**Five-axis desktop robot arm with gripper and depth camera**

**Who and why**
- A rental firm lends class sets to schools and colleges for robotics courses.
- Every week brings new students, who stall the arm, push it by hand and drive it into things. The firm repairs units at its own counter.

**What it must do**
- Reach at least 320 mm from the shoulder to the fingertips.
- Lift 200 g at full reach, briefly.
- Grip anything from a card to a 45 mm block, square to its faces.
- Sweep at least 200° about its base.
- Let the camera see the object that the gripper approaches.
- Take spoken commands and answer aloud, with a wake button.

**Limits**
- Base within 200 x 330 mm of desk; at most 2.0 kg without the adapter.
- Stay put on a smooth desk at full reach, without clamps or marks.
- 12 V DC from a separate adapter, 126 W at most. The computer must keep running when drives stall.
- The electronics' cover takes a leaning hand, 50 N.
- Dry classrooms, 10 to 35 °C.
- Any drive can be replaced with ordinary hand tools, without soldering.

**Must fit**
- Raspberry Pi 5, which the courseware needs: 85 x 56 mm, M2.5 holes on 58 x 49 mm, 2 x 20 header at 2.54 mm, 5 V.
- USB depth camera, 75 x 22 x 22 mm, 50 g, two M3 threads 45 mm apart in its back.
- Spare fixing holes for a later chassis, slide rail and conveyor.

**Volume and cost**
- 2,000 a year.
- Build cost at most €380 complete; tooling at most €20,000 in all.

**Maker**
- A small maker of teaching equipment, with assembly benches and a board line. Die casters, moulders, printing bureaus, extruders, machine shops, sheet-metal shops and the usual component catalogues are within reach.

**Design reasoning**

**What 200 g at arm's length costs**

The payload sizes the arm. I set the shoulder-to-elbow length at 101 mm, elbow to wrist at 96.5 and wrist to closed fingertips at 166, which makes 364 mm. An object held 354 mm out loads the shoulder with 0.2 × 9.81 × 0.354 = 0.69 N m. I estimate the arm beyond the shoulder at 0.48 kg, centred 195 mm out, which adds 0.92 N m. The shoulder therefore needs about 1.6 N m and, by the same sum, the elbow about 1.0.

Steppers are the first candidate for the drives. A common 42 mm one weighs about 0.28 kg, so six take 1.7 kg of my 2.0. Serial bus servos weigh about 50 to 60 g each, with gears, position sensor and driver inside, and one three-wire lead can feed two of them. A broken joint is then one bought unit to swap, which suits the rental counter.

The shoulder gets a 2.45 N m servo, 65% loaded at full reach. Elbow and wrist pitch get 1.67 N m each, and the elbow is at 59%. I take half of stall as the torque a servo can hold for long, so 200 g is a brief lift, as the brief asks. The base servo, 2.0 N m at stall, carries no weight on a level desk. Its continuous 0.98 N m against 0.046 kg m² gives 21 rad/s², ample. Roll needs under 0.1 N m of its 1.47.

**Links that students can lean on**

Cast or moulded link shells would look smoother, but a tool for each link would soon use up the €20,000. Laser-cut, folded 5052 sheet needs no dedicated tools beyond simple mandrels and jigs. The links are therefore open brackets, 1.5 or 2 mm thick, joined by turned 6061 spacers. With no shells, most servo screws stay in sight.

Each pitch joint is a fork held on both sides, by a splined drive horn and by an idler horn on a 5 x 8 x 2.5 ball bearing. If the arm is driven sideways into something, the base servo's 2.0 N m reaches the shoulder's two supports, 45 mm apart, as about 45 N each. On one horn alone, the servo's short output journal would take all of that moment. The idler bearing can slide 0.3 mm each way on its stub, so a fork that is folded slightly wide doesn't load it endways.

At stall the shoulder bracket's drive cheek sees 2.45 N m. Through its row of holes the section modulus is about 190 mm³, so the stress is only 13 MPa. The web works harder, as the torque twists it: 3 × 2450 / (33 × 2²) = 56 MPa, about half of what the sheet bears in shear. At 1.5 mm it would be 99, too close to yield, so this bracket is 2 mm thick.

**The turntable**

The arm could stand directly on the base servo's horn, but any play in that small output bearing would grow over 364 mm. I put a 75 x 95 x 10 thin-section bearing above it to take weight and tipping, and leave the servo only torque. The two must then share an axis. One turned disc has a 20.03 mm seat for the horn and a 74.97 mm spigot for the bearing's bore, both cut in one grip. The servo's ears have 4.2 mm holes on M3 screws, so it finds its place by the horn and is tightened last.

A 200° sweep doesn't need a slip ring. The base turns ±120°, and the leads take that in loops. The shoulder's lead passes through 11 mm holes in the turntable; those for the joints beyond run up the outside in open clips, with one cable tie on the forearm, so a damaged one is easy to change.

**Fingers that stay square, and a camera that sees them**

Simple pivoted jaws of this length would each lean about 16° on a 45 mm block and touch it by an edge. So each finger hangs on a 30 mm crank and two guide links of equal length, and stays parallel. The cranks mesh with each other at module 1.5, so one servo moves both. From 4° to 80° of crank angle the pads open 2 × (30 × (sin 80° − sin 4°) − 0.1) = 54.7 mm. The cranks can run 2.5° past touching, to take up play and pinch a card. Half of the servo's stall torque gives 0.83 / (2 × 0.030) = 14 N a finger; holding 200 g at a friction of 0.5 takes 2 N.

Pivots wear in hard use, so fingers and links turn on plain 3.96 mm shanks in holes reamed to 4.03, with nylon washers and spacers. Lock nuts tighten on the screws' shoulders and leave the links free.

On a mast, the camera would often see only the arm. On the hand it would turn with the roll axis and twist its USB lead. It goes on the wrist, just before the roll joint, looking along the tool.

**Boards, power and a small piece of desk**

The controller and computer sit behind the turntable on one 3 mm base plate, with the voice box on top of their cover. There they help to balance an arm reaching forward and stay out of its front working area. The cover is three pieces of 1.5 mm sheet with open sides. The voice box has louvres, screw wells and a button, so it is moulded in ABS; its shell, base and button, with the rubber finger pads, take the tooling money.

All six servos stalled draw 8.1 A. The full 5 V, 5 A rail adds 2.4 A at the inlet. Together that is 10.5 A × 12 V = 126 W, so a collision doesn't starve the computer. The servos run in four branches with a 3 A fuse each, the highest at 2.4 A.

The links can catch a student's fingers, and the main switch alone would take the computer down with the drives. So a red latching stop button stands on the cover, behind the turntable, its 30 mm head 3.5 mm higher than the voice box. Pressed, it drops a 10 A relay and with it the 8.1 A rail of all six servos; the computer stays on. Twisting the button out doesn't restart them: that takes the start key on the controller, after which each servo first holds where it stands. The relay's 0.7 W coil runs off the 5 V rail. Computer and USB take 4.0 A there and the small circuits 0.4, which leaves room for its 0.14 A, so the 126 W stand.

**Putting it together, and taking it apart**

Boards, cups and cover, with the stop button in its top, go on the base plate first. The turntable is built as a pedestal: disc, bearing and cradle, then the base servo from below. The shoulder servo drops into its cradle, and upper arm, forearm, wrist and gripper follow as bench-built groups. The forks slide over their horns, and the gripper's palm is screwed to a flange on the roll horn. The outer leads are clipped in last.

For service, a pitch joint opens at its horn and centre screws, and once the leads are unplugged all beyond it comes off in one piece. The base servo is the worst case: its centre screw lies under the shoulder servo, so the arm and that servo must come off first, and then the turntable from the base plate.

**Check against the brief**

Reach is 364 mm against 320: met. The 200 g lift is within every drive's stall torque, but above what shoulder and elbow can hold for long; heating over repeated lifts is to be tested. Stalls and knocks stay open: the 3 A fuses don't protect a servo that stalls at 2 A or less, so the controller must cut its torque when hot, and the maker must state what the gears bear. Opening is 54.7 mm for a 45 mm block: met. Pinching a card is to be tested. The base's range is 240° against 200°: met, with the lead loops at both ends to be tested. The camera looks along the tool, and the voice box has microphones, loudspeaker and wake button: the parts are there, but that they serve isn't shown. Recognition in a noisy class, with the stop button in front of the microphones, is to be tested. So are the camera's view and depth reading at the fingertips, which lie only 95 mm ahead of its face and about 24° below its axis; if its data sheet rules that out, the camera plate must change.

Over plate and suction cups the base measures 176 x 292 mm, within 200 x 330: met. I estimate 1.8 kg against 2.0, to be weighed. Reaching sideways, arm and load tip about the cups' line with 1.17 N m against about 0.8 from the base, so the arm needs the cups' hold, about 3 N when still. Grip on worn desks and under fast moves is to be tested, as are marks from the PVC; if either fails, other cups are needed.

Supply is 126 W at 12 V with every drive stalled and the computer running: not shown, as there is no margin and the converter's 87% efficiency is assumed. Short peaks as drives reverse are to be tested, and the controller must cap them. Under 50 N the cover top bends about 0.5 mm. The front wall is weakest across its openings, where 31 mm of metal remains. With the hand midway between its screws it sees 50 N × 19 mm / 11.6 mm³ = 82 MPa, under half of yield: met there. Over one front corner, the half on that side could carry it all, at 164 MPa against a yield of about 190, and more in its outer strip, so the slots must be shortened and that corner is to be tested. No joint has seals, which dry classrooms allow; the warm limit is to be tested on the 5 V converter. Drives come out with hand tools and plugs: met, slowly for the base. The computer's holes and header, the camera's threads and the spare holes are provided: met. Neither the €380 a unit nor the €20,000 of tooling is costed yet, which takes quotes; sheet links, bought servos and few moulds serve both.

Some weak spots remain. For long holds at full reach the arm manages less than 90 g. There are no brakes, so it sags when power goes. It sags at the stop button too, so how fast it comes down on a hand with 200 g in the gripper has to be tested; if too fast, the shoulder needs a brake. Leaning back, the arm can stand over that button: with the upper arm level, the elbow servo is only 3 mm above its head, and nobody can press it. Travel limits are in software, which must also keep the arm off its own cover and out of the room above the stop button. A stop can't hang on software, though: the button must move out of the arm's reach. Reaching the button safely in every pose is to be tested as well. Nor can software save the leads when the unpowered base is turned by hand: the turntable needs a hard stop. The roll joint relies on its servo's own bearings. At the wrist servo's stall they can see 1.67 × 111 / 166 = 1.1 N m; unless the maker allows that, the flange needs its own bearing.

design.py (build123d, millimetres) builds the pieces and their assembly, and ends with product, the parts list, where each made piece names the folder of its shop programs. Its other words: bodies: what moves as one, the first standing still; joins: how the copies of a body hold; joints: a tree, each at 0 in the pose drawn; stops: copies that meet at the end of a range; loops: pins that close a linkage; couples: gears, screws, belts and cables; followers: pushed along until they touch; cables: drawn only; order: each copy with the way it comes from, and how far; show: about six seconds of the product at work; stands: false if it is held, hung or bolted down; mounted: what a wall, door or bench holds; yearly: how many are made in a year; spec: the ratings, loads, sizes and flows of such a product; drives: what moves each axis; tools: tool points with their payload. Part 1 of 3:

FILE: design.py
"""Desktop robot arm: five axes on bus servos, a linkage gripper and a depth camera on the wrist."""

from functools import cache
from math import acos, cos, degrees, radians, sin, tan

from build123d import *


# ---------------------------------------------------------------- axes and pose
SHOULDER_Z = 96.5
UPPER_ARM = 101
FOREARM = 96.5
ROLL_FACE = 55  # wrist axis to the face of the roll horn
SHOULDER_POSE, ELBOW_POSE, WRIST_POSE, CRANK_POSE = -41, 80, 76, 57  # degrees from stretched
BASE_SWING, SHOULDER_SWING, ELBOW_SWING, WRIST_SWING, ROLL_SWING = 120, 90, 120, 110, 120
CRANK_SHUT, CRANK_TOUCH, CRANK_OPEN = 1.5, 4, 80  # the cranks run on after the pads touch, to take up the play and squeeze them

# ---------------------------------------------------------------- sheet and screws
SHEET, THIN, THICK = 2, 1.5, 3  # bends have an inside radius of one thickness
CLEAR = {2: 2.2, 2.5: 2.7, 3: 3.3, 4: 4.3}
PITCH = {2: 0.4, 2.5: 0.45, 3: 0.5, 4: 0.7, 16: 1}
PAN_HEAD = {2: (4, 1.6), 2.5: (5, 2.1), 3: (5.6, 2.4)}  # ISO 7045
CENTRE_HEAD = (7.5, 2.35)  # DIN 967 M3
TIE_HOLE = 3
EDGE, LEAD_IN = 0.3, 0.5  # chamfers
WALL_PLAY = 0.1  # of a servo between the walls of its cradle or holder, until the screws draw them in
CLINCH_HOLE = 4.2  # self-clinching nut M3, where the sheet is too thin for a thread

# ---------------------------------------------------------------- horns: 25-tooth spline, four M2.5 on a 14 circle
HORN_D, HORN_DISC, HORN_H, HORN_HUB = 20, 2.5, 3.5, 9
HORN_R, HORN_SCREW = 7, 2.5
HORN_ACCESS, HORN_SPARE = 8, 2
SPLINE_TEETH, SPLINE_TIP, SPLINE_ROOT, SPLINE_MOUTH = 25, 5.9, 5.4, 6.2
IDLER_BEARING = (5, 8, 2.5)  # MR85ZZ
IDLER_LIP, IDLER_PRESS = 6.8, 0.008  # seat M7, light enough to leave the bearing its play; the lip stops it
HORN_GAP = 0.25
IDLER_H, IDLER_FLOAT = 3.1, 0.3  # the bearing slides so far each way on its stub: pushed in, it lets the fork on, and it then follows the cheek
STUB_PLAY = 0.01

# ---------------------------------------------------------------- servos; z = 0 is the horn's face, the tail points to +y
CAP_TOP = -HORN_H - HORN_GAP
JOURNAL_D, JOURNAL_END, BOSS_D = 7, -9.5, 13
PORT, PORT_PITCH, PIN_W = (8, 4, 5), 2.5, 0.64  # socket for a three-pin bus plug; square pins
PLUG_GRIP = 0.04
STD_W, STD_NOSE, STD_TAIL = 20, 10, 30  # standard servo, ears 48 x 10
STD_CAP, STD_SHOULDER, STD_BOTTOM = -6.5, -9.5, -47
EAR_SPAN, EAR_PITCH, EAR_T, EAR_OUT = 48, 10, 2.5, 7
EAR_HOLE = 4.2  # on M3 screws it lets the base servo find the bearing's axis, and the gripper's mesh be set
SHOULDER_SPAN, SHOULDER_CASE = 53, 39
SHELL_FROM, SHELL_TO = -17, -34
CRADLE_SCREWS = [(y, z) for z in (-7.5, 7.5) for y in (11, 27)]  # from the shoulder's axis
LINK_SPAN, LINK_CASE, LINK_W, LINK_NOSE, LINK_TAIL = 38.5, 26.5, 23, 11.5, 34
CASE_SCREW_X, CASE_SCREW_Y, LINK_PORT_Y = 9, 31.5, 13.5
ROLL_W, ROLL_TAIL, ROLL_CAP_W, ROLL_CAP_TAIL = 24.6, 28.5, 15, 24
ROLL_SCREWS = [(x, y) for y in (9, 21.5) for x in (-10.5, 10.5)]
CASE_FACE = (LINK_CASE - LINK_SPAN) / 2

# ---------------------------------------------------------------- base plate and turntable
CUP_D, CUP_H = 40, 5
PLATE_TOP = CUP_H + THICK
PLATE_HALF = [(37, -72), (77.5, -28), (77.5, 13), (56, 50), (56, 73), (77, 114), (77, 181), (58, 212)]
CUPS = [(s * x, y) for x, y in ((68, -23.5), (54, 200)) for s in (-1, 1)]
SPARE_HOLES = {  # for the chassis, the slide rail and the conveyor
    4: [(16.5, -66.5), (50, -48), (44.5, -54), (39, -60), (60, -21), (62, -5.5), (62, 11.5), (70.5, 13.5), (66.5, 170), (66.5, 179)],
    3: [(10.5, -52), (49, 136), (25, 128)],
    2.5: [(9.5, -32), (9.5, 12)],
}
CROSS_Y, CROSS_LONG, CROSS_WIDE = -10, (18, 37), (36, 11)
POST_CIRCLE, POST_LONG, POST_SHORT, POST_AF = 99.5, 40, 15, 6
OCTAGON_AF, RING_BORE, DISC_D, DISC_CIRCLE = 116, 84.5, 78, 70.5
TURN_BEARING = (75, 95, 10)  # 6815
SPIGOT_H, SPIGOT_PLAY, SPIGOT_NOTCH = 2.5, 0.03, 8  # the lower disc centres the inner race on the horn
COLLAR_D, COLLAR_H, COLLAR_PLAY = 23, 2, 0.03
WINDOW_PLAY, WINDOW_NOTCH, WINDOW_NOTCHES = 0.6, (5.5, 9), (11.5, 7.5)  # round the base servo
SERVO_PLATE_Z = PLATE_TOP + POST_LONG
LOWER_RING_Z = SERVO_PLATE_Z + SHEET + POST_SHORT
BEARING_Z = LOWER_RING_Z + SHEET
UPPER_RING_Z = BEARING_Z + TURN_BEARING[2]
CRADLE_Z = UPPER_RING_Z + SHEET
LEAD_HOLE, PLATE_LEAD, DISC_LEAD = 11, (0, 30), (0, 19)  # the plug passes, then a split bush snaps into each sheet
CRADLE_FRONT, CRADLE_BACK, CRADLE_LOW, CRADLE_HIGH = -13, 30, 7, 27.5
SADDLE_R, SADDLE_FRONT, SADDLE_TOP = BOSS_D / 2 + 0.05, -5.5, 12  # the servo's two bosses lie in it
CRADLE_HOLES = [(s * x, y) for x, y in ((5.5, -8), (12.5, 22)) for s in (-1, 1)]

# ---------------------------------------------------------------- arm
SHOULDER_W, SHOULDER_KNEE, SHOULDER_WEB, SHOULDER_WEB_W = 33, 27.5, 41, 42
ELBOW_W, ELBOW_WEB, ELBOW_TIP, ELBOW_CORNER = 26, 30, 15.5, 10
ELBOW_ROOT_HOLES = [(s * 9.5, -24) for s in (-1, 1)]
SPACER_D, SPACER_RIM, SPACER_RIM_H, SPACER_THREAD = 21, 23.5, 6, 5.5
SPACER_BORE, PILOT_D, PILOT_H = 6, HORN_ACCESS - 0.2, 1.3  # the pilots enter the webs' centre holes
ARM_SPACER = UPPER_ARM - SHOULDER_WEB - ELBOW_WEB
FORE_SPACER = 21
HOLDER_WEB = (FOREARM - FORE_SPACER) / 2
HOLDER_EAR, HOLDER_WAIST = 3, 5.5
WRIST_R, WRIST_WEB, WRIST_KNEE, WRIST_DEEP = 12.5, 51, 22.5, 24
WRIST_WEB_TOP, WRIST_WEB_BOTTOM, WRIST_CLOCK = 21.5, -28, 10
WRIST_ROOT_HOLES = [(9, 45), (-19.5, 45)]
CAMERA_FIXING = [(x, 17.5) for x in (-9, 9)]
CAMERA_L, CAMERA_H, CAMERA_DEEP, CAMERA_Y = 75, 22, 22, 39.5
CAMERA_SCREWS = 45  # two M3
CAMERA_BACK, CAMERA_PORT_X = WRIST_WEB - SHEET, -31
CAMERA_EYES = [(-20, 7), (0, 3.5), (10, 7.5), (20, 7.5)]
SHOULDER_TIE, ELBOW_TIE, WRIST_TIE = (-7.5, 17.5), (7.5, -15), (7.5, 18.5)

# ---------------------------------------------------------------- gripper, in the wrist's frame: x across, y up, z along the tool
FLANGE_D, FLANGE_T, TAB_W, TAB_L = 28, 3, 17, 7.5
RECESS = 2.5  # for the centre screw
TAB_SCREWS = [(x, 62) for x in (-5.4, 5.4)]
PALM_TOP = -0.5
MODULE, TEETH, BACKLASH, TOOTH_GAPS, FIRST_GAP = 1.5, 19, 0.15, 7, 76
GEAR_X, GEAR_Z = MODULE * TEETH / 2, 83
GEAR_TIP, GEAR_ROOT = GEAR_X + MODULE, GEAR_X - 1.25 * MODULE
CRANK, CRANK_W, CRANK_Y, CRANK_BLEND = 30, 8, 2, 4
GUIDE_X, GUIDE_Z, GUIDE_EYE, GUIDE_W = 5.25, 101.3, 7, 3.5
FINGER_T, FINGER_W, FINGER_TIP = 5, 7, 52
PAD_FROM, PAD_WALL, PAD_CHEEK = 37, 1.5, 2
PAD_GRIP, PAD_RIB, PAD_SQUEEZE = 0.25, 0.6, 0.1
PIVOT_D, PIVOT_PIN, PIVOT_HEAD = 4, 3.96, (6, 2.2)  # the plain f9 shank of a shoulder screw
PIVOT_HOLE = 4.03  # reamed, with room for the anodising
WASHER_T = 0.5
PIVOT_PLAY, PIVOT_WASHER, PIVOT_SPACER, SPACER_HOLE = 0.3, 0.3, 1.3, 4.2
PIVOT_SHANK = FINGER_T + 2 * (PIVOT_WASHER + THICK + PIVOT_PLAY)  # the lock nut is tightened on its shoulder, and the links stay free
CRANK_SHANK, PIVOT_THREAD, CRANK_THREAD = 5, 6, 10
BUSH_D, BUSH_BORE, BUSH_HEAD, BUSH_HEAD_H, BUSH_PLAY = 5, 3.2, 6.5, 1.2, 0.3
PALM_TIE = (0, 68)
GRIP_POST = 12
PALM_Y = PALM_TOP - THICK
FINGER_Y = PALM_TOP - THICK / 2
KNUCKLE = (GUIDE_X - GEAR_X, GUIDE_Z - GEAR_Z)  # from the crank pin of the right finger
PAD_FACE = -GEAR_X - CRANK * sin(radians(CRANK_TOUCH)) - PAD_SQUEEZE
GRIP_POSTS = [(-GEAR_X + (STD_TAIL - STD_NOSE) / 2 + x * EAR_SPAN / 2, GEAR_Z + z * EAR_PITCH / 2) for x in (-1, 1) for z in (-1, 1)]

# ---------------------------------------------------------------- cover, boards and voice box
COVER_W, COVER_Z, COVER_FRONT, COVER_BACK = 112, 53.5, 81, 191
COVER_SCREWS = [(x, y) for y in (87, 186) for x in (-51, 51)]
FRONT_TOE, FRONT_FOOT, FRONT_SLOPE, FRONT_TAB = 43, 55.5, 60, 92
REAR_Y, REAR_KNEE, REAR_SLOPE, REAR_TAB, REAR_TOE, REAR_FOOT_W = 206.5, 36, 55, 181, 194.5, 90
FOOT_SCREWS = [(x, y) for y in (48, 199.5) for x in (-30, 30)]
COVER_TIE = (-46, 110)
PCB = 1.6
PI_AT, PI_SPACER, PI_POST = (37.5, 141.5), 5, 16
PI_HOLES = [(-x, y) for y in (0, 49) for x in (0, 58)]  # Raspberry Pi, M2.5 on 58 x 49
PI_Z = PLATE_TOP + PI_SPACER
HEADER_Z, HEADER_BOARD, HEADER_X = PI_Z + PCB + PI_POST, (65, 18), -29
HEADER_PITCH, HEADER_BASE, HEADER_PINS = 2.54, 2.5, 6  # Raspberry Pi header, 2 x 20
HEADER_SIZE = (20 * HEADER_PITCH, 2 * HEADER_PITCH)
CONTROL_Y, CONTROL_POST = 108, 12
CONTROL_HALF = [(27, -28), (27, -9), (40, -9), (40, 28)]
CONTROL_HOLES = [(x, y) for y in (-23.5, 8) for x in (-22, 22)]
CONTROL_Z = PLATE_TOP + CONTROL_POST
VOICE_Y, VOICE_L, VOICE_W, VOICE_BASE, VOICE_H = 146.5, 55, 40, 5.5, 18
VOICE_WALL, VOICE_DRAFT, VOICE_CORNER = 1.8, 2, 3
VOICE_EARS = [(x, y) for y in (-16.5, 16.5) for x in (-32, 32)]
VOICE_SCREWS = [(x, y) for y in (-15.5, 15.5) for x in (-23, 23)]
VOICE_SEAT = PCB + 2.7  # of the shell screws' heads
VOICE_BAND = (20, 2.4)
BUTTON_Z, BUTTON_D, BUTTON_PLAY, BUTTON_PROUD = 5.5, 4, 0.2, 1
BUTTON_FLANGE, BUTTON_FLANGE_T, KEY_TRAVEL = 6, 1, 0.25
BUTTON_FREE, BUTTON_SEAT = 0.3, (7.6, 9)  # end play of the button before it meets the key, from a recess in the shell's wall
KEY_FACE = VOICE_L / 2 - VOICE_WALL - (BUTTON_Z + BUTTON_FLANGE / 2) * tan(radians(VOICE_DRAFT)) - BUTTON_FLANGE_T
BUTTON_BACK = KEY_FACE + BUTTON_FREE
SPEAKER_D, SPEAKER_H = 20, 4
VOICE_Z = COVER_Z + THIN
STOP_AT, STOP_D, STOP_HOLE, STOP_NUT = (0, 103), 16, 16.2, (19, 3)  # clear of the front wall's tab and the voice box
STOP_HEAD, STOP_RIM, STOP_STEM, STOP_TRAVEL = (30, 15), (24, 8), 12, 4  # the head stands higher than the voice box
STOP_DEEP, STOP_THREAD, STOP_TAB = 23, 8, (2.8, 0.8, 5)

LOW = (Align.CENTER, Align.CENTER, Align.MIN)
HIGH = (Align.CENTER, Align.CENTER, Align.MAX)


# ================================================================ patterns and outlines
def polar(r, angle):
    return r * cos(radians(angle)), r * sin(radians(angle))


def ring_of(r, count=4, start=0):
    return [polar(r, start + k * 360 / count) for k in range(count)]


def both_sides(points):
    return [(s * x, y) for x, y in points for s in (-1, 1)]


def symmetric(half):
    """The whole outline from its right half."""
    return [*half, *[(-x, y) for x, y in reversed(half)]]


def horn_pattern(clock=0):
    """Centre hole, four screw holes and four spare holes."""
    with BuildSketch() as holes:
        Circle(HORN_ACCESS / 2)
        with Locations(*ring_of(HORN_R, start=clock)):
            Circle(CLEAR[HORN_SCREW] / 2)
        with Locations(*ring_of(HORN_R, start=clock + 45)):
            Circle(HORN_SPARE / 2)
    return holes.sketch


def spline(play=0.0):
    return [polar((SPLINE_ROOT if k % 2 else SPLINE_TIP) / 2 + play, k * 180 / SPLINE_TEETH) for k in range(2 * SPLINE_TEETH)]


def folded(plane, middle, t):
    """The section of a folded sheet, from the corners of its middle line."""
    with BuildSketch(plane) as section:
        with BuildLine():
            FilletPolyline(*middle, radius=1.5 * t)
        trace(line_width=t)
    return section.sketch


POSTS = ring_of(POST_CIRCLE / 2, start=45)
DISC_SCREWS = ring_of(DISC_CIRCLE / 2)
EAR_HOLES = [(x * EAR_PITCH / 2, (STD_TAIL - STD_NOSE) / 2 + y * EAR_SPAN / 2) for y in (-1, 1) for x in (-1, 1)]
BASE_EAR_HOLES = [(-x, -y) for x, y in EAR_HOLES]
PI_SCREWS = [(PI_AT[0] + x, PI_AT[1] + y) for x, y in PI_HOLES]
CONTROL_SCREWS = [(x, CONTROL_Y + y) for x, y in CONTROL_HOLES]
VOICE_FIXING = [(x, VOICE_Y + y) for x, y in VOICE_EARS]


# ================================================================ base and cover
def make_base_plate():
    with BuildPart() as plate:
        with BuildSketch() as outline:
            Polygon(*symmetric(PLATE_HALF), align=None)
            fillet(outline.vertices(), 4)
            with BuildSketch(mode=Mode.PRIVATE) as cross:
                Rectangle(*CROSS_LONG)
                Rectangle(*CROSS_WIDE)
                fillet(cross.vertices(), 1.5)
            with Locations((0, CROSS_Y)):
                add(cross.sketch, mode=Mode.SUBTRACT)
        extrude(amount=THICK)
        for d, places in SPARE_HOLES.items():
            with Locations(*both_sides(places)):
                Hole(d / 2)
        for size, places in ((4, CUPS + POSTS), (3, FOOT_SCREWS + CONTROL_SCREWS), (2.5, PI_SCREWS)):
            with Locations(*places):
                Hole(CLEAR[size] / 2)
    return plate.part


def make_front_wall():
    foot, top = PLATE_TOP + THIN / 2, COVER_Z - THIN / 2
    head = FRONT_FOOT + (top - foot) / tan(radians(FRONT_SLOPE))
    slope = Plane((0, FRONT_FOOT, foot), x_dir=(1, 0, 0), z_dir=(0, -sin(radians(FRONT_SLOPE)), cos(radians(FRONT_SLOPE))))
    with BuildPart() as wall:
        extrude(folded(Plane.YZ, [(FRONT_TOE, foot), (FRONT_FOOT, foot), (head, top), (FRONT_TAB, top)], THIN), COVER_W / 2, both=True)
        fillet(wall.edges().filter_by(Axis.Z).group_by(Axis.Y)[0], 4)
        fillet(wall.edges().filter_by(Axis.Z).group_by(Axis.Y)[-1], 2)
        with BuildSketch(slope):
            with Locations((0, 25.5)):
                Rectangle(29, 17)
                Circle(13.5)
                with GridLocations(24, 24, 2, 2):  # 30 mm fan or display
                    Circle(1.5)
                with GridLocations(70, 0, 2, 1):
                    SlotOverall(26, 11)
        extrude(amount=THIN, both=True, mode=Mode.SUBTRACT)
        with Locations(*FOOT_SCREWS[:2], *COVER_SCREWS[:2]):
            Hole(CLINCH_HOLE / 2)
    return wall.part


def make_rear_wall():
    foot, top = PLATE_TOP + THIN / 2, COVER_Z - THIN / 2
    head = REAR_Y - (top - REAR_KNEE) / tan(radians(REAR_SLOPE))
    slope = Plane((0, REAR_Y, REAR_KNEE), x_dir=(-1, 0, 0), z_dir=(0, sin(radians(REAR_SLOPE)), cos(radians(REAR_SLOPE))))
    with BuildPart() as wall:
        extrude(folded(Plane.YZ, [(REAR_TOE, foot), (REAR_Y, foot), (REAR_Y, REAR_KNEE), (head, top), (REAR_TAB, top)], THIN), COVER_W / 2, both=True)
        with Locations(*both_sides([((COVER_W + REAR_FOOT_W) / 4, REAR_Y)])):  # the foot stops short of the cups' nuts
            Box((COVER_W - REAR_FOOT_W) / 2, 30, PLATE_TOP + 3 * THIN, align=LOW, mode=Mode.SUBTRACT)
        fillet(wall.edges().filter_by(Axis.Z).group_by(Axis.Y)[0], 2)
        with BuildSketch(slope):
            with Locations((0, 9.5)):
                SlotOverall(38, 7)
        extrude(amount=THIN, both=True, mode=Mode.SUBTRACT)
        with BuildSketch(Plane.XZ.offset(-REAR_Y)):
            with Locations((0, 21.5)), GridLocations(87, 8, 2, 2):
                Circle(2.4)
        extrude(amount=THIN, both=True, mode=Mode.SUBTRACT)
        with Locations(*[(x, y, foot) for x, y in FOOT_SCREWS[2:]], *[(x, y, top) for x, y in COVER_SCREWS[2:]]):
            Cylinder(CLINCH_HOLE / 2, THIN, mode=Mode.SUBTRACT)
    return wall.part


def make_cover_top():
    with BuildPart() as top:
        with BuildSketch():
            with Locations((0, (COVER_FRONT + COVER_BACK) / 2)):
                RectangleRounded(COVER_W, COVER_BACK - COVER_FRONT, 2)
            with Locations(STOP_AT):
                Circle(STOP_HOLE / 2, mode=Mode.SUBTRACT)
            with Locations(*both_sides([(31.5, 99)])):
                SlotOverall(21, 3.3, mode=Mode.SUBTRACT)
        extrude(amount=THIN)
        with Locations(*COVER_SCREWS):
            Hole(CLEAR[3] / 2)
        with Locations(*VOICE_FIXING):
            Hole(CLEAR[2.5] / 2)
        with Locations(COVER_TIE):
            Hole(TIE_HOLE / 2)
        with Locations(*both_sides([(38, 181), (22, 113)])):
            Hole(2)
    return top.part


# ================================================================ turntable
def turntable_plate():
    with BuildSketch() as plate:
        RegularPolygon(OCTAGON_AF / 2, 8, major_radius=False, rotation=22.5)
        fillet(plate.vertices(), 2)
        with Locations(*POSTS):
            Circle(CLEAR[4] / 2, mode=Mode.SUBTRACT)
    return plate.sketch


def make_servo_plate():
    with BuildPart() as plate:
        extrude(turntable_plate(), SHEET)
        with BuildSketch():
            with Locations((0, (STD_NOSE - STD_TAIL) / 2)):
                RectangleRounded(STD_W + 2 * WINDOW_PLAY, STD_NOSE + STD_TAIL + 2 * WINDOW_PLAY, 1)
            with Locations(*both_sides([WINDOW_NOTCHES])):
                RectangleRounded(*WINDOW_NOTCH, 1)
            with Locations(PLATE_LEAD):
                Circle(LEAD_HOLE / 2)
        extrude(amount=SHEET, mode=Mode.SUBTRACT)
        with Locations(*BASE_EAR_HOLES):
            Hole(3 / 2)
    return plate.part


def make_bearing_ring():
    with BuildPart() as ring:
        extrude(turntable_plate(), SHEET)
        Hole(RING_BORE / 2)
    return ring.part


def make_lower_disc():
    """Its spigot fits the bearing's bore and its collar the base servo's horn, so that the two run true."""
    spigot, top, seat = (TURN_BEARING[0] - SPIGOT_PLAY) / 2, SHEET + SPIGOT_H, (HORN_D + COLLAR_PLAY) / 2
    with BuildPart() as disc:
        with BuildSketch(Plane.XZ):
            Polygon((HORN_ACCESS / 2, 0), (seat, 0), (seat, EDGE - COLLAR_H), (seat + EDGE, -COLLAR_H), (COLLAR_D / 2, -COLLAR_H), (COLLAR_D / 2, 0), (DISC_D / 2, 0), (DISC_D / 2, SHEET),
                    (spigot, SHEET), (spigot, top - LEAD_IN), (spigot - LEAD_IN, top), (HORN_D / 2, top), (HORN_D / 2, SHEET), (HORN_ACCESS / 2, SHEET), align=None)
        revolve(axis=Axis.Z)
        with Locations(*[(x, y, top) for x, y in DISC_SCREWS]):
            CounterBoreHole(CLEAR[4] / 2, SPIGOT_NOTCH / 2, SPIGOT_H)
        with Locations(*ring_of(HORN_R)):
            Hole(CLEAR[HORN_SCREW] / 2)
        with Locations(Pos(*DISC_LEAD) * Rot(180, 0, 0)):
            CounterSinkHole(LEAD_HOLE / 2, LEAD_HOLE / 2 + LEAD_IN, counter_sink_angle=90)
    return disc.part


def make_upper_disc():
    with BuildPart() as disc:
        Cylinder(DISC_D / 2, SHEET, align=LOW)
        for d, places in ((HORN_ACCESS, [(0, 0)]), (CLEAR[4], DISC_SCREWS), (LEAD_HOLE, [DISC_LEAD]), (CLINCH_HOLE, CRADLE_HOLES)):
            with Locations(*places):
                Hole(d / 2)
    return disc.part


def make_cradle():
    x, axis = (SHOULDER_CASE + WALL_PLAY + SHEET) / 2, SHOULDER_Z - CRADLE_Z
    with BuildPart() as cradle:
        extrude(folded(Plane.XZ, [(-x, CRADLE_HIGH), (-x, SHEET / 2), (x, SHEET / 2), (x, CRADLE_HIGH)], SHEET), CRADLE_BACK, both=True)
        with BuildSketch(Plane.YZ) as side:
            Polygon((CRADLE_FRONT, 0), (CRADLE_BACK, 0), (CRADLE_BACK, CRADLE_HIGH), (SADDLE_R, CRADLE_HIGH), (SADDLE_R, axis), (0, SADDLE_TOP),
                    (SADDLE_FRONT, SADDLE_TOP), (SADDLE_FRONT, CRADLE_LOW), (CRADLE_FRONT, CRADLE_LOW), align=None)
            with Locations((0, axis)):
                Circle(SADDLE_R, mode=Mode.SUBTRACT)
            fillet([v for v in side.vertices() if v.Y > 1 and not SADDLE_FRONT + 0.1 < v.X < CRADLE_BACK or v.Y > axis + 1], 1.5)
            with Locations(*[(y, axis + z) for y, z in CRADLE_SCREWS]):
                Circle(CLEAR[2] / 2, mode=Mode.SUBTRACT)
        extrude(amount=SHOULDER_CASE, both=True, mode=Mode.INTERSECT)
        Hole(HORN_ACCESS / 2)
        with Locations(DISC_LEAD):
            Hole(LEAD_HOLE / 2 + 1.5)
        with Locations(*CRADLE_HOLES):
            Hole(CLEAR[3] / 2)
    return cradle.part


# ================================================================ arm: each bracket stands on its own axis, z along the link
def make_shoulder_bracket():
    x, web, r = (SHOULDER_SPAN + SHEET) / 2, SHOULDER_WEB - SHEET / 2, SHOULDER_W / 2
    half = [(x, -r), (x, SHOULDER_KNEE), (SHOULDER_WEB_W / 2, web)]
    with BuildPart() as bracket:
        extrude(folded(Plane.XZ, symmetric(half), SHEET), r, both=True)
        with BuildSketch(Plane.YZ):
            Circle(r)
            Rectangle(SHOULDER_W, SHOULDER_WEB, align=(Align.CENTER, Align.MIN))
            add(horn_pattern(), mode=Mode.SUBTRACT)
            with Locations(*both_sides([SHOULDER_TIE, (13.5, 0)])):
                Circle(TIE_HOLE / 2, mode=Mode.SUBTRACT)
        extrude(amount=SHOULDER_SPAN, both=True, mode=Mode.INTERSECT)
        with BuildSketch(Plane.XY.offset(web)):
            add(horn_pattern())
        extrude(amount=SHEET, both=True, mode=Mode.SUBTRACT)
        (x0, z0), (x1, z1) = half[1:]
        for s in (-1, 1):
            with BuildSketch(Plane((s * (x0 + x1) / 2, 0, (z0 + z1) / 2), x_dir=(0, 1, 0), z_dir=(s * (z1 - z0), 0, x0 - x1))):
                with GridLocations(26, 0, 2, 1):
                    Circle(TIE_HOLE / 2)
            extrude(amount=SHEET, both=True, mode=Mode.SUBTRACT)
    return bracket.part


def make_elbow_bracket():
    x, web = (LINK_SPAN + SHEET) / 2, SHEET / 2 - ELBOW_WEB
    with BuildPart() as bracket:
        extrude(folded(Plane.XZ, symmetric([(x, ELBOW_TIP), (x, web)]), SHEET), ELBOW_W / 2, both=True)
        with BuildSketch(Plane.YZ) as cheek:
            with Locations((0, ELBOW_TIP)):
                Rectangle(ELBOW_W, ELBOW_TIP + ELBOW_WEB, align=(Align.CENTER, Align.MAX))
            fillet(cheek.vertices().group_by(Axis.Y)[-1], ELBOW_CORNER)
            add(horn_pattern(), mode=Mode.SUBTRACT)
            with Locations(*both_sides([ELBOW_TIE, (9, 8.5)]), *ELBOW_ROOT_HOLES):
                Circle(TIE_HOLE / 2, mode=Mode.SUBTRACT)
        extrude(amount=LINK_SPAN, both=True, mode=Mode.INTERSECT)
        with BuildSketch(Plane.XY.offset(web)):
            add(horn_pattern())
        extrude(amount=SHEET, both=True, mode=Mode.SUBTRACT)
    return bracket.part


def spacer(length, rims):
    with BuildPart() as tube:
        Cylinder(SPACER_D / 2, length, align=LOW)
        with Locations(*[(0, 0, z) for z in rims]):
            Cylinder(SPACER_RIM / 2, SPACER_RIM_H, align=LOW)
        ends = tube.edges().filter_by(GeomType.CIRCLE).group_by(Axis.Z)
        chamfer(ends[0] + ends[-1], EDGE)
        with Locations((0, 0, -PILOT_H)):
            Cylinder(PILOT_D / 2, length + 2 * PILOT_H, align=LOW)
        ends = tube.edges().filter_by(GeomType.CIRCLE).group_by(Axis.Z)
        chamfer(ends[0] + ends[-1], EDGE)
        Hole(SPACER_BORE / 2)
        for end in (Plane.XY.offset(length), Plane((0, 0, 0), x_dir=(1, 0, 0), z_dir=(0, 0, -1))):
            with Locations(end), Locations(*ring_of(HORN_R)):
                Hole(HORN_SCREW / 2, SPACER_THREAD)
                Hole((HORN_SCREW - PITCH[HORN_SCREW]) / 2, SPACER_THREAD + 1.5)
    return tube.part


def make_arm_spacer():
    return spacer(ARM_SPACER, (0, ARM_SPACER - SPACER_RIM_H))


def make_forearm_spacer():
    return spacer(FORE_SPACER, (0,))


def make_servo_holder():
    x, web, half = (LINK_CASE + WALL_PLAY + THIN) / 2, HOLDER_WEB - THIN / 2, CASE_SCREW_X + HOLDER_EAR
    ears = both_sides([(CASE_SCREW_X, CASE_SCREW_Y)])
    with BuildPart() as holder:
        extrude(folded(Plane.XZ, symmetric([(x, CASE_SCREW_Y - HOLDER_EAR), (x, web)]), THIN), half, both=True)
        with BuildSketch(Plane.YZ):
            with Locations((0, HOLDER_WEB)):
                Rectangle(2 * half, HOLDER_WAIST, align=(Align.CENTER, Align.MAX))
            with Locations(*ears):
                Circle(HOLDER_EAR)
                Rectangle(2 * HOLDER_EAR, HOLDER_EAR, align=(Align.CENTER, Align.MIN))
                Circle(CLEAR[2] / 2, mode=Mode.SUBTRACT)
        extrude(amount=LINK_CASE, both=True, mode=Mode.INTERSECT)
        Hole(HORN_ACCESS / 2, 2 * HOLDER_WEB)
        with Locations(*ring_of(HORN_R)):
            Hole(CLEAR[HORN_SCREW] / 2)
    return holder.part


def make_wrist_bracket():
    x, web = (LINK_SPAN + SHEET) / 2, WRIST_WEB - SHEET / 2
    flat, root = LINK_SPAN / 2 - SHEET, WRIST_WEB - 2 * SHEET  # where the bends begin
    with BuildPart() as bracket:
        extrude(folded(Plane.XZ, symmetric([(x, -WRIST_R), (x, web)]), SHEET), WRIST_DEEP, both=True)
        with BuildSketch(Plane.YZ):
            Circle(WRIST_R)
            Polygon((WRIST_R, 0), (WRIST_R, WRIST_WEB), (-WRIST_DEEP, WRIST_WEB), (-WRIST_DEEP, root), (-WRIST_R, WRIST_KNEE), (-WRIST_R, 0), align=None)
            add(horn_pattern(WRIST_CLOCK), mode=Mode.SUBTRACT)
            with Locations(*both_sides([WRIST_TIE]), *WRIST_ROOT_HOLES):
                Circle(TIE_HOLE / 2, mode=Mode.SUBTRACT)
            with Locations(*both_sides([(9.5, 11.5)])):
                Circle(1.25, mode=Mode.SUBTRACT)
        extrude(amount=LINK_SPAN, both=True, mode=Mode.INTERSECT)
        with BuildSketch(Plane.XY.offset(web)):
            Polygon(*symmetric([(13.5, WRIST_WEB_BOTTOM), (flat, -WRIST_DEEP), (flat, WRIST_R), (11.5, WRIST_WEB_TOP)]), align=None)
        extrude(amount=SHEET / 2, both=True)
        with BuildSketch(Plane.XY.offset(web)):
            with Locations((0, (ROLL_CAP_W / 2 - ROLL_CAP_TAIL) / 2)):
                RectangleRounded(ROLL_CAP_W + 0.6, ROLL_CAP_W / 2 + ROLL_CAP_TAIL + 0.6, 1.5)
            with Locations(*[(x, -y) for x, y in ROLL_SCREWS]):
                Circle(CLEAR[2] / 2)
            with Locations(*CAMERA_FIXING):
                Circle(CLEAR[3] / 2)
        extrude(amount=SHEET, both=True, mode=Mode.SUBTRACT)
    return bracket.part


def make_camera_plate():
    with BuildPart() as plate:
        with BuildSketch() as outline:
            Polygon(*symmetric([(13.5, 13), (13.5, 28), (26.5, 33), (26.5, 46)]), align=None)
            fillet(outline.vertices(), 2.5)
            with Locations((0, CAMERA_Y - 2)):
                SlotOverall(24, 8, mode=Mode.SUBTRACT)
        extrude(amount=SHEET)
        with Locations(*CAMERA_FIXING, *both_sides([(CAMERA_SCREWS / 2, CAMERA_Y)])):
            Hole(CLEAR[3] / 2)
    return plate.part


def make_drive_horn():
    with BuildPart() as horn:
        Cylinder(HORN_D / 2, HORN_DISC, align=HIGH)
        chamfer(horn.edges().filter_by(GeomType.CIRCLE).sort_by(Axis.Z)[0], EDGE)
        chamfer(horn.edges().filter_by(GeomType.CIRCLE).sort_by(Axis.Z)[-1], LEAD_IN)
        Cylinder(HORN_HUB / 2, HORN_H, align=HIGH)
        with BuildSketch():
            Polygon(*spline(0.01), align=None)
        extrude(amount=-HORN_H, mode=Mode.SUBTRACT)
        with Locations((0, 0, -HORN_H)):
            Cone(SPLINE_MOUTH / 2, 0, SPLINE_MOUTH / 2, align=LOW, mode=Mode.SUBTRACT)
        with Locations(*ring_of(HORN_R)):
            Hole(HORN_SCREW / 2)
    return horn.part


def make_idler_horn():
    """Aluminium, as it is too thin for threads in plastic."""
    seat, deep = IDLER_BEARING[1] - IDLER_PRESS, IDLER_BEARING[2]
    with BuildPart() as horn:
        with BuildSketch(Plane.XZ):
            Polygon((IDLER_LIP / 2, 0), (IDLER_LIP / 2, deep - IDLER_H), (seat / 2, deep - IDLER_H), (seat / 2, EDGE - IDLER_H), (seat / 2 + EDGE, -IDLER_H),
                    (HORN_D / 2 - EDGE, -IDLER_H), (HORN_D / 2, EDGE - IDLER_H), (HORN_D / 2, -LEAD_IN), (HORN_D / 2 - LEAD_IN, 0), align=None)
        revolve(axis=Axis.Z)
        with Locations(*ring_of(HORN_R)):
            Hole(HORN_SCREW / 2)
    return horn.part


# ================================================================ gripper: the flat pieces lie with y along the tool
def make_gripper_flange():
    with BuildPart() as flange:
        Cylinder(FLANGE_D / 2, FLANGE_T, align=LOW)
        Cylinder(HORN_ACCESS / 2, RECESS, align=LOW, mode=Mode.SUBTRACT)
        with Locations((0, PALM_TOP + THICK / 2, FLANGE_T)):
            Box(TAB_W, THICK, TAB_L, align=LOW)
        with Locations((0, HORN_R), (0, -HORN_R)):
            Hole(CLEAR[HORN_SCREW] / 2)
        with Locations(Plane.XZ), Locations(*[(x, z - ROLL_FACE) for x, z in TAB_SCREWS]):
            Hole(CLEAR[3] / 2)
    return flange.part


PALM_TAPPED, PALM_PIVOTS = [*TAB_SCREWS, *GRIP_POSTS, (GEAR_X, GEAR_Z)], both_sides([(GUIDE_X, GUIDE_Z)])


def make_palm():
    butt, left, right = ROLL_FACE + FLANGE_T, GRIP_POSTS[0][0] - 4.5, GRIP_POSTS[-1][0] + 4.5
    nose, tip = GUIDE_X + 4.5, GUIDE_Z + 4.5
    with BuildPart() as palm:
        with BuildSketch() as outline:
            Polygon((-9.5, butt), (9.5, butt), (9.5, 66), (right, 73.5), (right, 92.5), (nose, 97), (nose, tip), (-nose, tip), (-nose, 97), (-21, 97),
                    (left, 92.5), (left, 73.5), (-21, 69), (-9.5, 66), align=None)
            fillet(outline.vertices().filter_by_position(Axis.Y, butt + 1, tip), 3)
            with Locations((-GEAR_X, GEAR_Z)):
                Circle(HORN_D / 2 + 0.5, mode=Mode.SUBTRACT)
        extrude(amount=THICK)
        with Locations(*PALM_TAPPED):
            Hole(3 / 2)
        with Locations(*PALM_PIVOTS):
            Hole(PIVOT_HOLE / 2)
        with Locations(PALM_TIE):
            Hole(TIE_HOLE / 2)
    return palm.part


def tooth_gap():
    """Points on one flank of the involute gap that lies on the x axis, from the base circle outward, and the middle of its round root."""
    base = GEAR_X * cos(radians(20))
    involute = lambda a: tan(a) - a
    half = lambda r: 90 / TEETH + degrees(BACKLASH / 2 / GEAR_X + involute(acos(base / r)) - involute(radians(20)))
    return [polar(r, half(r)) for r in (base, GEAR_X + 0.3, GEAR_TIP + 0.3)], (GEAR_ROOT, 0)


def gap_angles(side):
    """Where the gaps lie; the arm points to +y. The right crank (side 1) has them on its left, half a pitch on."""
    return [90 + side * (FIRST_GAP + (k + (side - 1) / 4) * 360 / TEETH) for k in range(TOOTH_GAPS + (side < 0))]


def crank_outline(side, stock=0.0):
    first, last = gap_angles(side)[0], gap_angles(side)[-1]
    with BuildSketch() as outline:
        with BuildLine():
            sector = ThreePointArc(*[polar(GEAR_TIP + stock, a) for a in (first, (first + last) / 2, last)])
            Polyline(sector @ 1, (0, 0), sector @ 0)
        make_face()
        Circle(GEAR_ROOT)
        with Locations((0, CRANK / 2)):
            SlotCenterToCenter(CRANK, CRANK_W, rotation=90)
        fillet([v for v in outline.vertices() if abs(v.X) < CRANK_W and 0 < v.Y < GEAR_ROOT], CRANK_BLEND)
    return outline.sketch


def crank(side):
    flank, root = tooth_gap()
    other = [(x, -y) for x, y in flank]
    with BuildSketch() as gap:
        with BuildLine():
            ThreePointArc(*flank)
            ThreePointArc(flank[0], root, other[0])
            ThreePointArc(*other)
            Polyline(flank[-1], (GEAR_TIP + 2, 0), other[-1])
        make_face()
    with BuildPart() as plate:
        with BuildSketch():
            add(crank_outline(side))
            with Locations(*[Rot(0, 0, a) for a in gap_angles(side)]):
                add(gap.sketch, mode=Mode.SUBTRACT)
        extrude(amount=THICK)
        Hole((BUSH_D if side > 0 else HORN_ACCESS) / 2)
        with Locations((0, CRANK)):
            Hole(PIVOT_HOLE / 2)
        with Locations((0, HORN_R), (0, -HORN_R)):
            Hole(CLEAR[HORN_SCREW] / 2)
    return plate.part


def make_drive_crank():
    return crank(-1)


def make_idle_crank():
    return crank(1)


BUSH_L = CRANK_Y + THICK + BUSH_PLAY - PALM_TOP


def make_crank_bush():
    with BuildPart() as bush:
        Cylinder(BUSH_HEAD / 2, BUSH_HEAD_H, align=LOW)
        Cylinder((BUSH_D - 0.05) / 2, BUSH_L, align=HIGH)
        chamfer(bush.edges().filter_by(GeomType.CIRCLE).sort_by(Axis.Z)[0], EDGE)
        Hole(BUSH_BORE / 2)
    return bush.part


def make_guide_link():
    with BuildPart() as link:
        with BuildSketch() as outline:
            Rectangle(GUIDE_W, CRANK, align=(Align.CENTER, Align.MIN))
            with Locations((0, 0), (0, CRANK)):
                Circle(GUIDE_EYE / 2)
            fillet(outline.vertices().filter_by_position(Axis.Y, 1, CRANK - 1), 2)
        extrude(amount=THICK)
        with Locations((0, 0), (0, CRANK)):
            Hole(PIVOT_HOLE / 2)
    return link.part


BLADE_IN, BLADE_OUT = PAD_FACE + PAD_WALL, PAD_FACE + PAD_WALL + FINGER_W


def blade(grow=0.0, start=KNUCKLE[1] + 7):
    """The straight end of the finger, curved on its outer side."""
    inner, outer, tip = BLADE_IN - grow, BLADE_OUT + grow, FINGER_TIP + grow
    with BuildSketch() as end:
        with BuildLine():
            Polyline((outer - 3, tip), (inner, tip), (inner, start), (outer, start), (outer, FINGER_TIP - 10))
            TangentArc((outer, FINGER_TIP - 10), (outer - 3, tip), tangent=(0, 1))
        make_face()
        fillet(end.vertices().group_by(Axis.Y)[-1], 1.5 + grow)
        if grow <= 0:  # a notch for the rib that keeps the pad on
            with Locations((BLADE_OUT + 1.5 - PAD_RIB, PAD_FROM + 3)):
                Circle(1.5 - grow, mode=Mode.SUBTRACT)
    return end.sketch


def make_finger():
    x, y = KNUCKLE
    with BuildPart() as finger:
        with BuildSketch():
            SlotCenterPoint((x / 2, y / 2), KNUCKLE, CRANK_W)
            Polygon((x - 3.5, y - 1), (x + 3.5, y - 1), (BLADE_OUT, y + 7), (BLADE_IN, y + 7), align=None)
            add(blade())
        extrude(amount=FINGER_T / 2, both=True)
        Hole(3 / 2)
        with Locations(KNUCKLE):
            Hole(PIVOT_HOLE / 2)
    return finger.part


def pad_pocket():
    """The pad is moulded a little smaller than the blade, and stretched on."""
    with BuildPart() as pocket:
        extrude(blade(-PAD_GRIP, PAD_FROM), FINGER_T / 2 - PAD_GRIP, both=True)
    return pocket.part


def make_finger_pad():
    with BuildPart() as pad:
        extrude(blade(PAD_WALL, PAD_FROM), FINGER_T / 2 + PAD_CHEEK, both=True)
        fillet([e for e in pad.faces().filter_by(Plane.XY).edges() if e.center().Y > PAD_FROM + 0.1], 0.8)
        add(pad_pocket(), mode=Mode.SUBTRACT)
    return pad.part


# ================================================================ voice box and boards
def voice_outline(inset=0.0):
    with BuildSketch() as outline:
        RectangleRounded(VOICE_L - 2 * inset, VOICE_W - 2 * inset, max(VOICE_CORNER - inset, 1))
    return outline.sketch


def voice_room():
    """The inside of the shell."""
    with BuildPart() as room:
        extrude(voice_outline(VOICE_WALL), VOICE_H - VOICE_WALL, taper=VOICE_DRAFT)
        with BuildSketch():  # seat of the button's flange
            with Locations((VOICE_L / 2 - VOICE_WALL + BUTTON_FREE, 0)):
                Rectangle(VOICE_WALL, BUTTON_SEAT[0], align=(Align.MAX, Align.CENTER))
        extrude(amount=BUTTON_SEAT[1], taper=VOICE_DRAFT)
        with BuildSketch(Plane.XY.offset(VOICE_H - VOICE_WALL)):  # seat of the loudspeaker
            Circle(SPEAKER_D / 2 + 1.2)
            Circle(SPEAKER_D / 2 + 0.1, mode=Mode.SUBTRACT)
        extrude(amount=-2, mode=Mode.SUBTRACT)
        for x, y in VOICE_SCREWS:  # screw wells, merged with the corners
            with BuildSketch(Plane.XY.offset(PCB)):
                with Locations((x * 1.1, y * 1.15)):
                    RectangleRounded(11, 11, 3.2)
            extrude(amount=VOICE_H, taper=-0.75, mode=Mode.SUBTRACT)
    return room.part


def voice_front_openings():
    with BuildSketch(Plane.XZ.offset(VOICE_W / 2 - 3)) as front:
        with Locations((0, 9.5)), GridLocations(0, 3, 1, 5):
            SlotOverall(13, 1.3)
        with Locations(*both_sides([(15, 5)])):  # microphones
            Circle(1.25)
    return front.sketch


def voice_side_opening():
    with BuildSketch(Plane.YZ.offset(VOICE_L / 2 - 3)) as side:
        with Locations((0, BUTTON_Z)):
            Circle(BUTTON_D / 2 + BUTTON_PLAY)
    return side.sketch


def make_wake_button():
    """Goes into the shell from inside, and lies captive between its wall and the module's key."""
    with BuildPart() as button:
        with BuildSketch():
            Circle(BUTTON_D / 2)
        extrude(amount=VOICE_L / 2 - BUTTON_BACK - BUTTON_Z * tan(radians(VOICE_DRAFT)) + BUTTON_PROUD, taper=1)
        fillet(button.edges().filter_by(GeomType.CIRCLE).sort_by(Axis.Z)[-1], LEAD_IN)
        Cone(BUTTON_FLANGE / 2, BUTTON_FLANGE / 2 - 0.03, BUTTON_FLANGE_T, align=LOW)
    return button.part


def voice_notch():  # for the USB plug
    with BuildPart() as notch:
        with BuildSketch(Plane.YZ.offset(-VOICE_L / 2)):
            Trapezoid(13, 6.5, 87, align=(Align.CENTER, Align.MIN))
        extrude(amount=3)
    return notch.part


def make_voice_shell():
    with BuildPart() as shell:
        extrude(voice_outline(), VOICE_H, taper=VOICE_DRAFT)
        with BuildSketch():
            with Locations((0, -VOICE_W / 2 + 0.5)):
                Rectangle(*VOICE_BAND)
        extrude(amount=VOICE_H, taper=VOICE_DRAFT)
        add(voice_room(), mode=Mode.SUBTRACT)
        with Locations((0, 0, VOICE_H)):
            Hole(11, 0.6)
            with Locations(*[(x * 2.6, y * 2.6) for x in range(-3, 4) for y in range(-3, 4) if x * x + y * y <= 10]):
                Hole(0.7, VOICE_WALL)
            with GridLocations(35, 0, 2, 1), GridLocations(2.4, 0, 4, 1):
                Box(1.2, 9, 0.5, align=HIGH, mode=Mode.SUBTRACT)
            with Locations(*VOICE_SCREWS):
                Cone(2.15, 2.3, VOICE_H - VOICE_SEAT, align=HIGH, mode=Mode.SUBTRACT)
                Hole(1.2)
        extrude(voice_front_openings(), 5, mode=Mode.SUBTRACT)
        extrude(voice_side_opening(), 5, mode=Mode.SUBTRACT)
        add(voice_notch(), mode=Mode.SUBTRACT)
    return shell.part


def voice_tray():
    """The inside of the base."""
    with BuildPart() as room:
        with BuildSketch(Plane.XY.offset(VOICE_WALL)) as floor:
            add(voice_outline(VOICE_WALL + 0.3))
            with Locations(*[(x * 1.1, y * 1.15) for x, y in VOICE_SCREWS]):
                RectangleRounded(9.5, 9.5, 2.4, mode=Mode.SUBTRACT)
        extrude(amount=VOICE_BASE - VOICE_WALL, taper=-1)
    return room.part


def make_voice_base():
    with BuildPart() as base:
        with BuildSketch(Plane.XY.offset(VOICE_BASE)):
            add(voice_outline())
            with Locations(*[(0, y) for _, y in VOICE_EARS[::2]]):
                SlotCenterToCenter(2 * VOICE_EARS[1][0], 7.4)
            with Locations((0, -VOICE_W / 2 + 0.5)):
                Rectangle(*VOICE_BAND)
        extrude(amount=-VOICE_BASE, taper=1)
        add(voice_tray(), mode=Mode.SUBTRACT)
        with Locations(*[(0.85 * x, y) for x, y in VOICE_EARS]):  # the roots of the ears are cored out
            Cone(2, 1.9, VOICE_BASE - VOICE_WALL, align=LOW, mode=Mode.SUBTRACT)
        with Locations(*VOICE_SCREWS, *VOICE_EARS):
            Cone(0.8, 0.9, VOICE_BASE, align=LOW, mode=Mode.SUBTRACT)
        with Locations(*[(x, y, VOICE_BASE) for x, y in VOICE_EARS]):
            Cone(2.1, 2.2, 0.5, align=HIGH, mode=Mode.SUBTRACT)
    return base.part


def make_controller_board():
    with BuildPart() as board:
        with BuildSketch() as outline:
            Polygon(*symmetric(CONTROL_HALF), align=None)
            fillet(outline.vertices(), 2)
        extrude(amount=PCB)
        with Locations(*CONTROL_HOLES):
            Hole(3.2 / 2)
    return board.part


def make_header_board():
    with BuildPart() as board:
        with BuildSketch():
            with Locations((HEADER_X, HEADER_BOARD[1] / 2 - 3.5)):
                RectangleRounded(*HEADER_BOARD, 3)
        extrude(amount=PCB)
        with Locations(*PI_HOLES[:2]):
            Hole(2.7 / 2)
    return board.part


# ================================================================ bought: servos
def facing(origin, z, y=None):
    """A place whose z axis, and y axis if given, point so."""
    return Plane(origin, z_dir=z, x_dir=Vector(y).cross(Vector(z)) if y else None).location


BASE_PORTS = [facing((0, -STD_NOSE, -40), (0, -1, 0), (0, 0, 1)), facing((STD_W / 2, 4, -40), (1, 0, 0), (0, 0, 1)), facing((-STD_W / 2, 4, -40), (-1, 0, 0), (0, 0, 1))]
SHOULDER_PORTS = [facing((0, STD_TAIL, z), (0, 1, 0), (0, 0, 1)) for z in (-14.5, -37)] + [facing((0, -STD_NOSE, -37), (0, -1, 0), (0, 0, 1))]
LINK_PORTS = [facing((x, LINK_PORT_Y, -LINK_SPAN - CAP_TOP), (0, 0, -1), (0, 1, 0)) for x in (-4.4, 4.4)]
ROLL_PORTS = [facing((s * ROLL_W / 2, 14, -27), (s, 0, 0), (0, 0, 1)) for s in (-1, 1)]
GRIP_OUTLET = facing((0, STD_TAIL, -43), (0, 1, 0), (0, 0, 1))
BASE_EAR, GRIP_EAR = SERVO_PLATE_Z - LOWER_RING_Z, PALM_Y - GRIP_POST - CRANK_Y
SHOULDER_FACE = (SHOULDER_CASE - SHOULDER_SPAN) / 2


def case_block(width, nose, tail, top, bottom, seams=(), bevelled=(0, -1)):
    """bevelled: its lower (0) and upper (-1) end."""
    with BuildPart() as block:
        with BuildSketch(Plane.XY.offset(top)):
            with Locations((0, (tail - nose) / 2)):
                RectangleRounded(width, nose + tail, 1.2)
        extrude(amount=bottom - top)
        for end in bevelled:
            chamfer(block.edges().group_by(Axis.Z)[end], LEAD_IN)
        for z in seams:  # between gear cap, middle case and bottom cover
            with BuildSketch(Plane.XY.offset(z)):
                with Locations((0, (tail - nose) / 2)):
                    Rectangle(width, nose + tail)
                    RectangleRounded(width - 0.4, nose + tail - 0.4, 1, mode=Mode.SUBTRACT)
            extrude(amount=0.15, both=True, mode=Mode.SUBTRACT)
    return block.part


def case_hollows(ports):
    """The output's bore and the bus sockets, each with its rim, key way and three pins."""
    with BuildPart() as hollows:
        Cylinder(JOURNAL_D / 2 + 0.02, -JOURNAL_END, align=HIGH)
        for port in ports:
            with Locations(port):
                Box(*PORT, align=HIGH)
                with Locations((0, PORT[1] / 2)):
                    Box(2, 1, PORT[2], align=HIGH)
                Box(PORT[0] + 1.2, PORT[1] + 1.4, EDGE, align=HIGH)
                with Locations((0, 0, -PORT[2])), GridLocations(PORT_PITCH, 0, 3, 1):
                    Box(PIN_W, PIN_W, PORT[2] - 1, align=LOW, mode=Mode.SUBTRACT)
    return hollows.part


def idler_stub(span):
    bore, _, width = IDLER_BEARING
    with BuildPart() as stub:
        with Locations((0, 0, IDLER_H + IDLER_FLOAT - span)):
            Cylinder(bore / 2 + 0.4, -CAP_TOP - IDLER_H - IDLER_FLOAT, align=LOW)
            Cylinder((bore - STUB_PLAY) / 2, width + 2 * IDLER_FLOAT, align=HIGH)
        chamfer(stub.edges().filter_by(GeomType.CIRCLE).sort_by(Axis.Z)[0], EDGE)
    return stub.part


IDLER_SEAT = IDLER_H - IDLER_BEARING[2] - IDLER_FLOAT  # from the idler's face to the end of the stub
CRADLE_TAPS = [(z, y) for y, z in CRADLE_SCREWS]

def eared_case(ear, ports):
    with BuildPart() as case:
        add(case_block(STD_W, STD_NOSE, STD_TAIL, STD_SHOULDER, STD_BOTTOM, (-22, -42)))
        with BuildSketch(Plane.XY.offset(STD_SHOULDER)):
            with Locations((0, 8.5)):
                RectangleRounded(STD_W - 1, 36, 1.5)
        extrude(amount=STD_CAP - STD_SHOULDER, taper=15)
        with Locations((0, 0, CAP_TOP)):
            Cylinder(BOSS_D / 2, CAP_TOP - STD_CAP, align=HIGH)
        with BuildSketch(Plane.XY.offset(ear)):
            with Locations((0, (STD_TAIL - STD_NOSE) / 2)):
                RectangleRounded(STD_W - 1.5, STD_NOSE + STD_TAIL + 2 * EAR_OUT, 1.2)
            with Locations(*EAR_HOLES):
                Circle(EAR_HOLE / 2, mode=Mode.SUBTRACT)
        extrude(amount=-EAR_T)
        with Locations((0, (STD_TAIL - STD_NOSE) / 2, STD_BOTTOM)), GridLocations(15, 35, 2, 2):  # case screws
            Cylinder(1.7, 0.6, align=HIGH)
        add(case_hollows(ports), mode=Mode.SUBTRACT)
    return case.part


def make_base_servo():
    return eared_case(BASE_EAR, BASE_PORTS)


def make_grip_servo():
    with BuildPart() as case:
        add(eared_case(GRIP_EAR, []))
        with Locations(GRIP_OUTLET):  # grommet of the fixed lead
            Box(6, 4.5, 2, align=LOW)
            with Locations((0, 0, 2)):
                Box(4.6, 1.7, 1.5, align=HIGH, mode=Mode.SUBTRACT)
    return case.part


def make_shoulder_gear_cap():
    with BuildPart() as cap:
        add(case_block(STD_W, STD_NOSE, STD_TAIL, SHOULDER_FACE, SHELL_FROM, bevelled=(-1,)))
        with Locations((0, 0, CAP_TOP)):
            Cylinder(BOSS_D / 2, CAP_TOP - SHOULDER_FACE, align=HIGH)
        with Locations(*[(x, y, SHOULDER_FACE) for x, y in CRADLE_TAPS]):
            Hole(2 / 2, 5)
        add(case_hollows(SHOULDER_PORTS[:1]), mode=Mode.SUBTRACT)
    return cap.part


def make_shoulder_shell():
    return case_block(STD_W, STD_NOSE, STD_TAIL, SHELL_FROM, SHELL_TO, bevelled=())


def make_shoulder_cover():
    back = SHOULDER_FACE - SHOULDER_CASE
    with BuildPart() as cover:
        add(case_block(STD_W, STD_NOSE, STD_TAIL, SHELL_TO, back, bevelled=(0,)))
        with Locations((0, 0, back)):
            Cylinder(BOSS_D / 2, CAP_TOP - SHOULDER_FACE, align=HIGH)
            with Locations(*CRADLE_TAPS):
                Hole(2 / 2, 5)
        add(idler_stub(SHOULDER_SPAN))
        with Locations((0, 0, IDLER_SEAT - SHOULDER_SPAN)):
            Hole(3 / 2, 7)
        add(case_hollows(SHOULDER_PORTS[1:]), mode=Mode.SUBTRACT)
    return cover.part


LINK_SCREWS = both_sides([(CASE_SCREW_X, CASE_SCREW_Y)])


def make_link_servo():
    back, corners = CASE_FACE - LINK_CASE, both_sides([(CASE_SCREW_X, -CASE_SCREW_X)])
    with BuildPart() as case:
        add(case_block(LINK_W, LINK_NOSE, LINK_TAIL, CASE_FACE, back, (-12, -29)))
        for face in (Plane.XY.offset(CASE_FACE), Plane((0, 0, back), x_dir=(-1, 0, 0), z_dir=(0, 0, -1))):  # raised gear cap and bottom cover, with sloping flanks
            with BuildSketch(face):
                Polygon(*symmetric([(4, -10.8), (10.8, -4), (10.8, 26.5), (5.6, 28.6), (5.6, 32)]), align=None)
            extrude(amount=CAP_TOP - CASE_FACE, taper=30)
        with Locations(*[(x, y, back) for x, y in corners]):  # case screws
            Cylinder(1.9, 1.4, align=HIGH)
        with Locations(*[(x, y, z) for x, y in LINK_SCREWS for z in (CASE_FACE, back)]):
            Hole(2 / 2, 6)
        add(idler_stub(LINK_SPAN))
        with Locations((0, 0, IDLER_SEAT - LINK_SPAN)):
            Hole(3 / 2, 7)
        add(case_hollows(LINK_PORTS), mode=Mode.SUBTRACT)
    return case.part


def make_roll_servo():
    with BuildPart() as case:
        add(case_block(ROLL_W, LINK_NOSE, ROLL_TAIL, CASE_FACE, CASE_FACE - LINK_CASE, (-12, -22)))
        with BuildSketch(Plane.XY.offset(CASE_FACE)):
            with Locations((0, (ROLL_CAP_TAIL - ROLL_CAP_W / 2) / 2)):
                RectangleRounded(ROLL_CAP_W, ROLL_CAP_W / 2 + ROLL_CAP_TAIL, 1.5)
        extrude(amount=CAP_TOP - CASE_FACE)
        with Locations(*[(x, y, CASE_FACE) for x, y in ROLL_SCREWS]):
            Hole(2 / 2, 5)
        add(case_hollows(ROLL_PORTS), mode=Mode.SUBTRACT)
    return case.part


SHAFT_END = -0.2


def make_servo_output():
    with BuildPart() as shaft:
        with BuildSketch(Plane.XY.offset(-HORN_H)):
            Polygon(*spline(), align=None)
        extrude(amount=HORN_H + SHAFT_END)
        with Locations((0, 0, SHAFT_END)):  # lead-in
            Cone(SPLINE_ROOT / 2 - 0.1 + HORN_H, SPLINE_ROOT / 2 - 0.1, HORN_H, align=HIGH, mode=Mode.INTERSECT)
        with Locations((0, 0, -HORN_H)):
            Cylinder(JOURNAL_D / 2, -JOURNAL_END - HORN_H - 0.05, align=HIGH)
        Hole(3 / 2, 7)
    return shaft.part


def make_bus_plug():
    with BuildPart() as plug:
        Box(PORT[0] + PLUG_GRIP, *PORT[1:], align=HIGH)
        with Locations((0, PORT[1] / 2)):
            Box(2, 1, PORT[2], align=HIGH)
        with Locations((0, 0, -PORT[2])), GridLocations(PORT_PITCH, 0, 3, 1):
            Box(PIN_W + 0.2, PIN_W + 0.2, PORT[2] - 0.5, align=LOW, mode=Mode.SUBTRACT)
    return plug.part


# ================================================================ bought: camera, computer, voice module
def make_camera_body():
    with BuildPart() as body:
        with BuildSketch():
            SlotOverall(CAMERA_L, CAMERA_H)
        extrude(amount=CAMERA_DEEP)
        fillet(body.faces().filter_by(Plane.XY).edges(), 1.3)
        with BuildSketch(Plane.XY.offset(CAMERA_DEEP)):
            SlotOverall(CAMERA_L - 4, CAMERA_H - 4)
        extrude(amount=-2, mode=Mode.SUBTRACT)
        with BuildSketch(Plane.XZ.offset(-CAMERA_H / 2)):
            with Locations((0, 12)), GridLocations(3.1, 0, 17, 1):
                SlotOverall(10.5, 1.1, rotation=90)
        extrude(amount=3, mode=Mode.SUBTRACT)
        with Locations(*both_sides([(CAMERA_SCREWS / 2, 0)])):
            Hole(3 / 2, 4.25)
        with BuildSketch():
            with Locations((CAMERA_PORT_X, 0)):
                SlotOverall(8.3, 2.5, rotation=90)  # USB-C
        extrude(amount=6.5, mode=Mode.SUBTRACT)
    return body.part


def make_camera_face():
    with BuildPart() as face:
        with BuildSketch(Plane.XY.offset(CAMERA_DEEP)):
            SlotOverall(CAMERA_L - 4, CAMERA_H - 4)
            for x, d in CAMERA_EYES:
                with Locations((x, 0)):
                    Circle(d / 2, mode=Mode.SUBTRACT)
        extrude(amount=-2)
    return face.part


def camera_lens(d):
    with BuildPart() as lens:
        with BuildSketch(Plane.XZ):
            with BuildLine():
                Polyline((0, -0.5), (0, -2), (d / 2, -2), (d / 2, -0.2), (d / 4, -0.9))
                RadiusArc((d / 4, -0.9), (0, -0.5), -d * d / 12.8 - 0.3)
            make_face()
        revolve(axis=Axis.Z)
    return lens.part
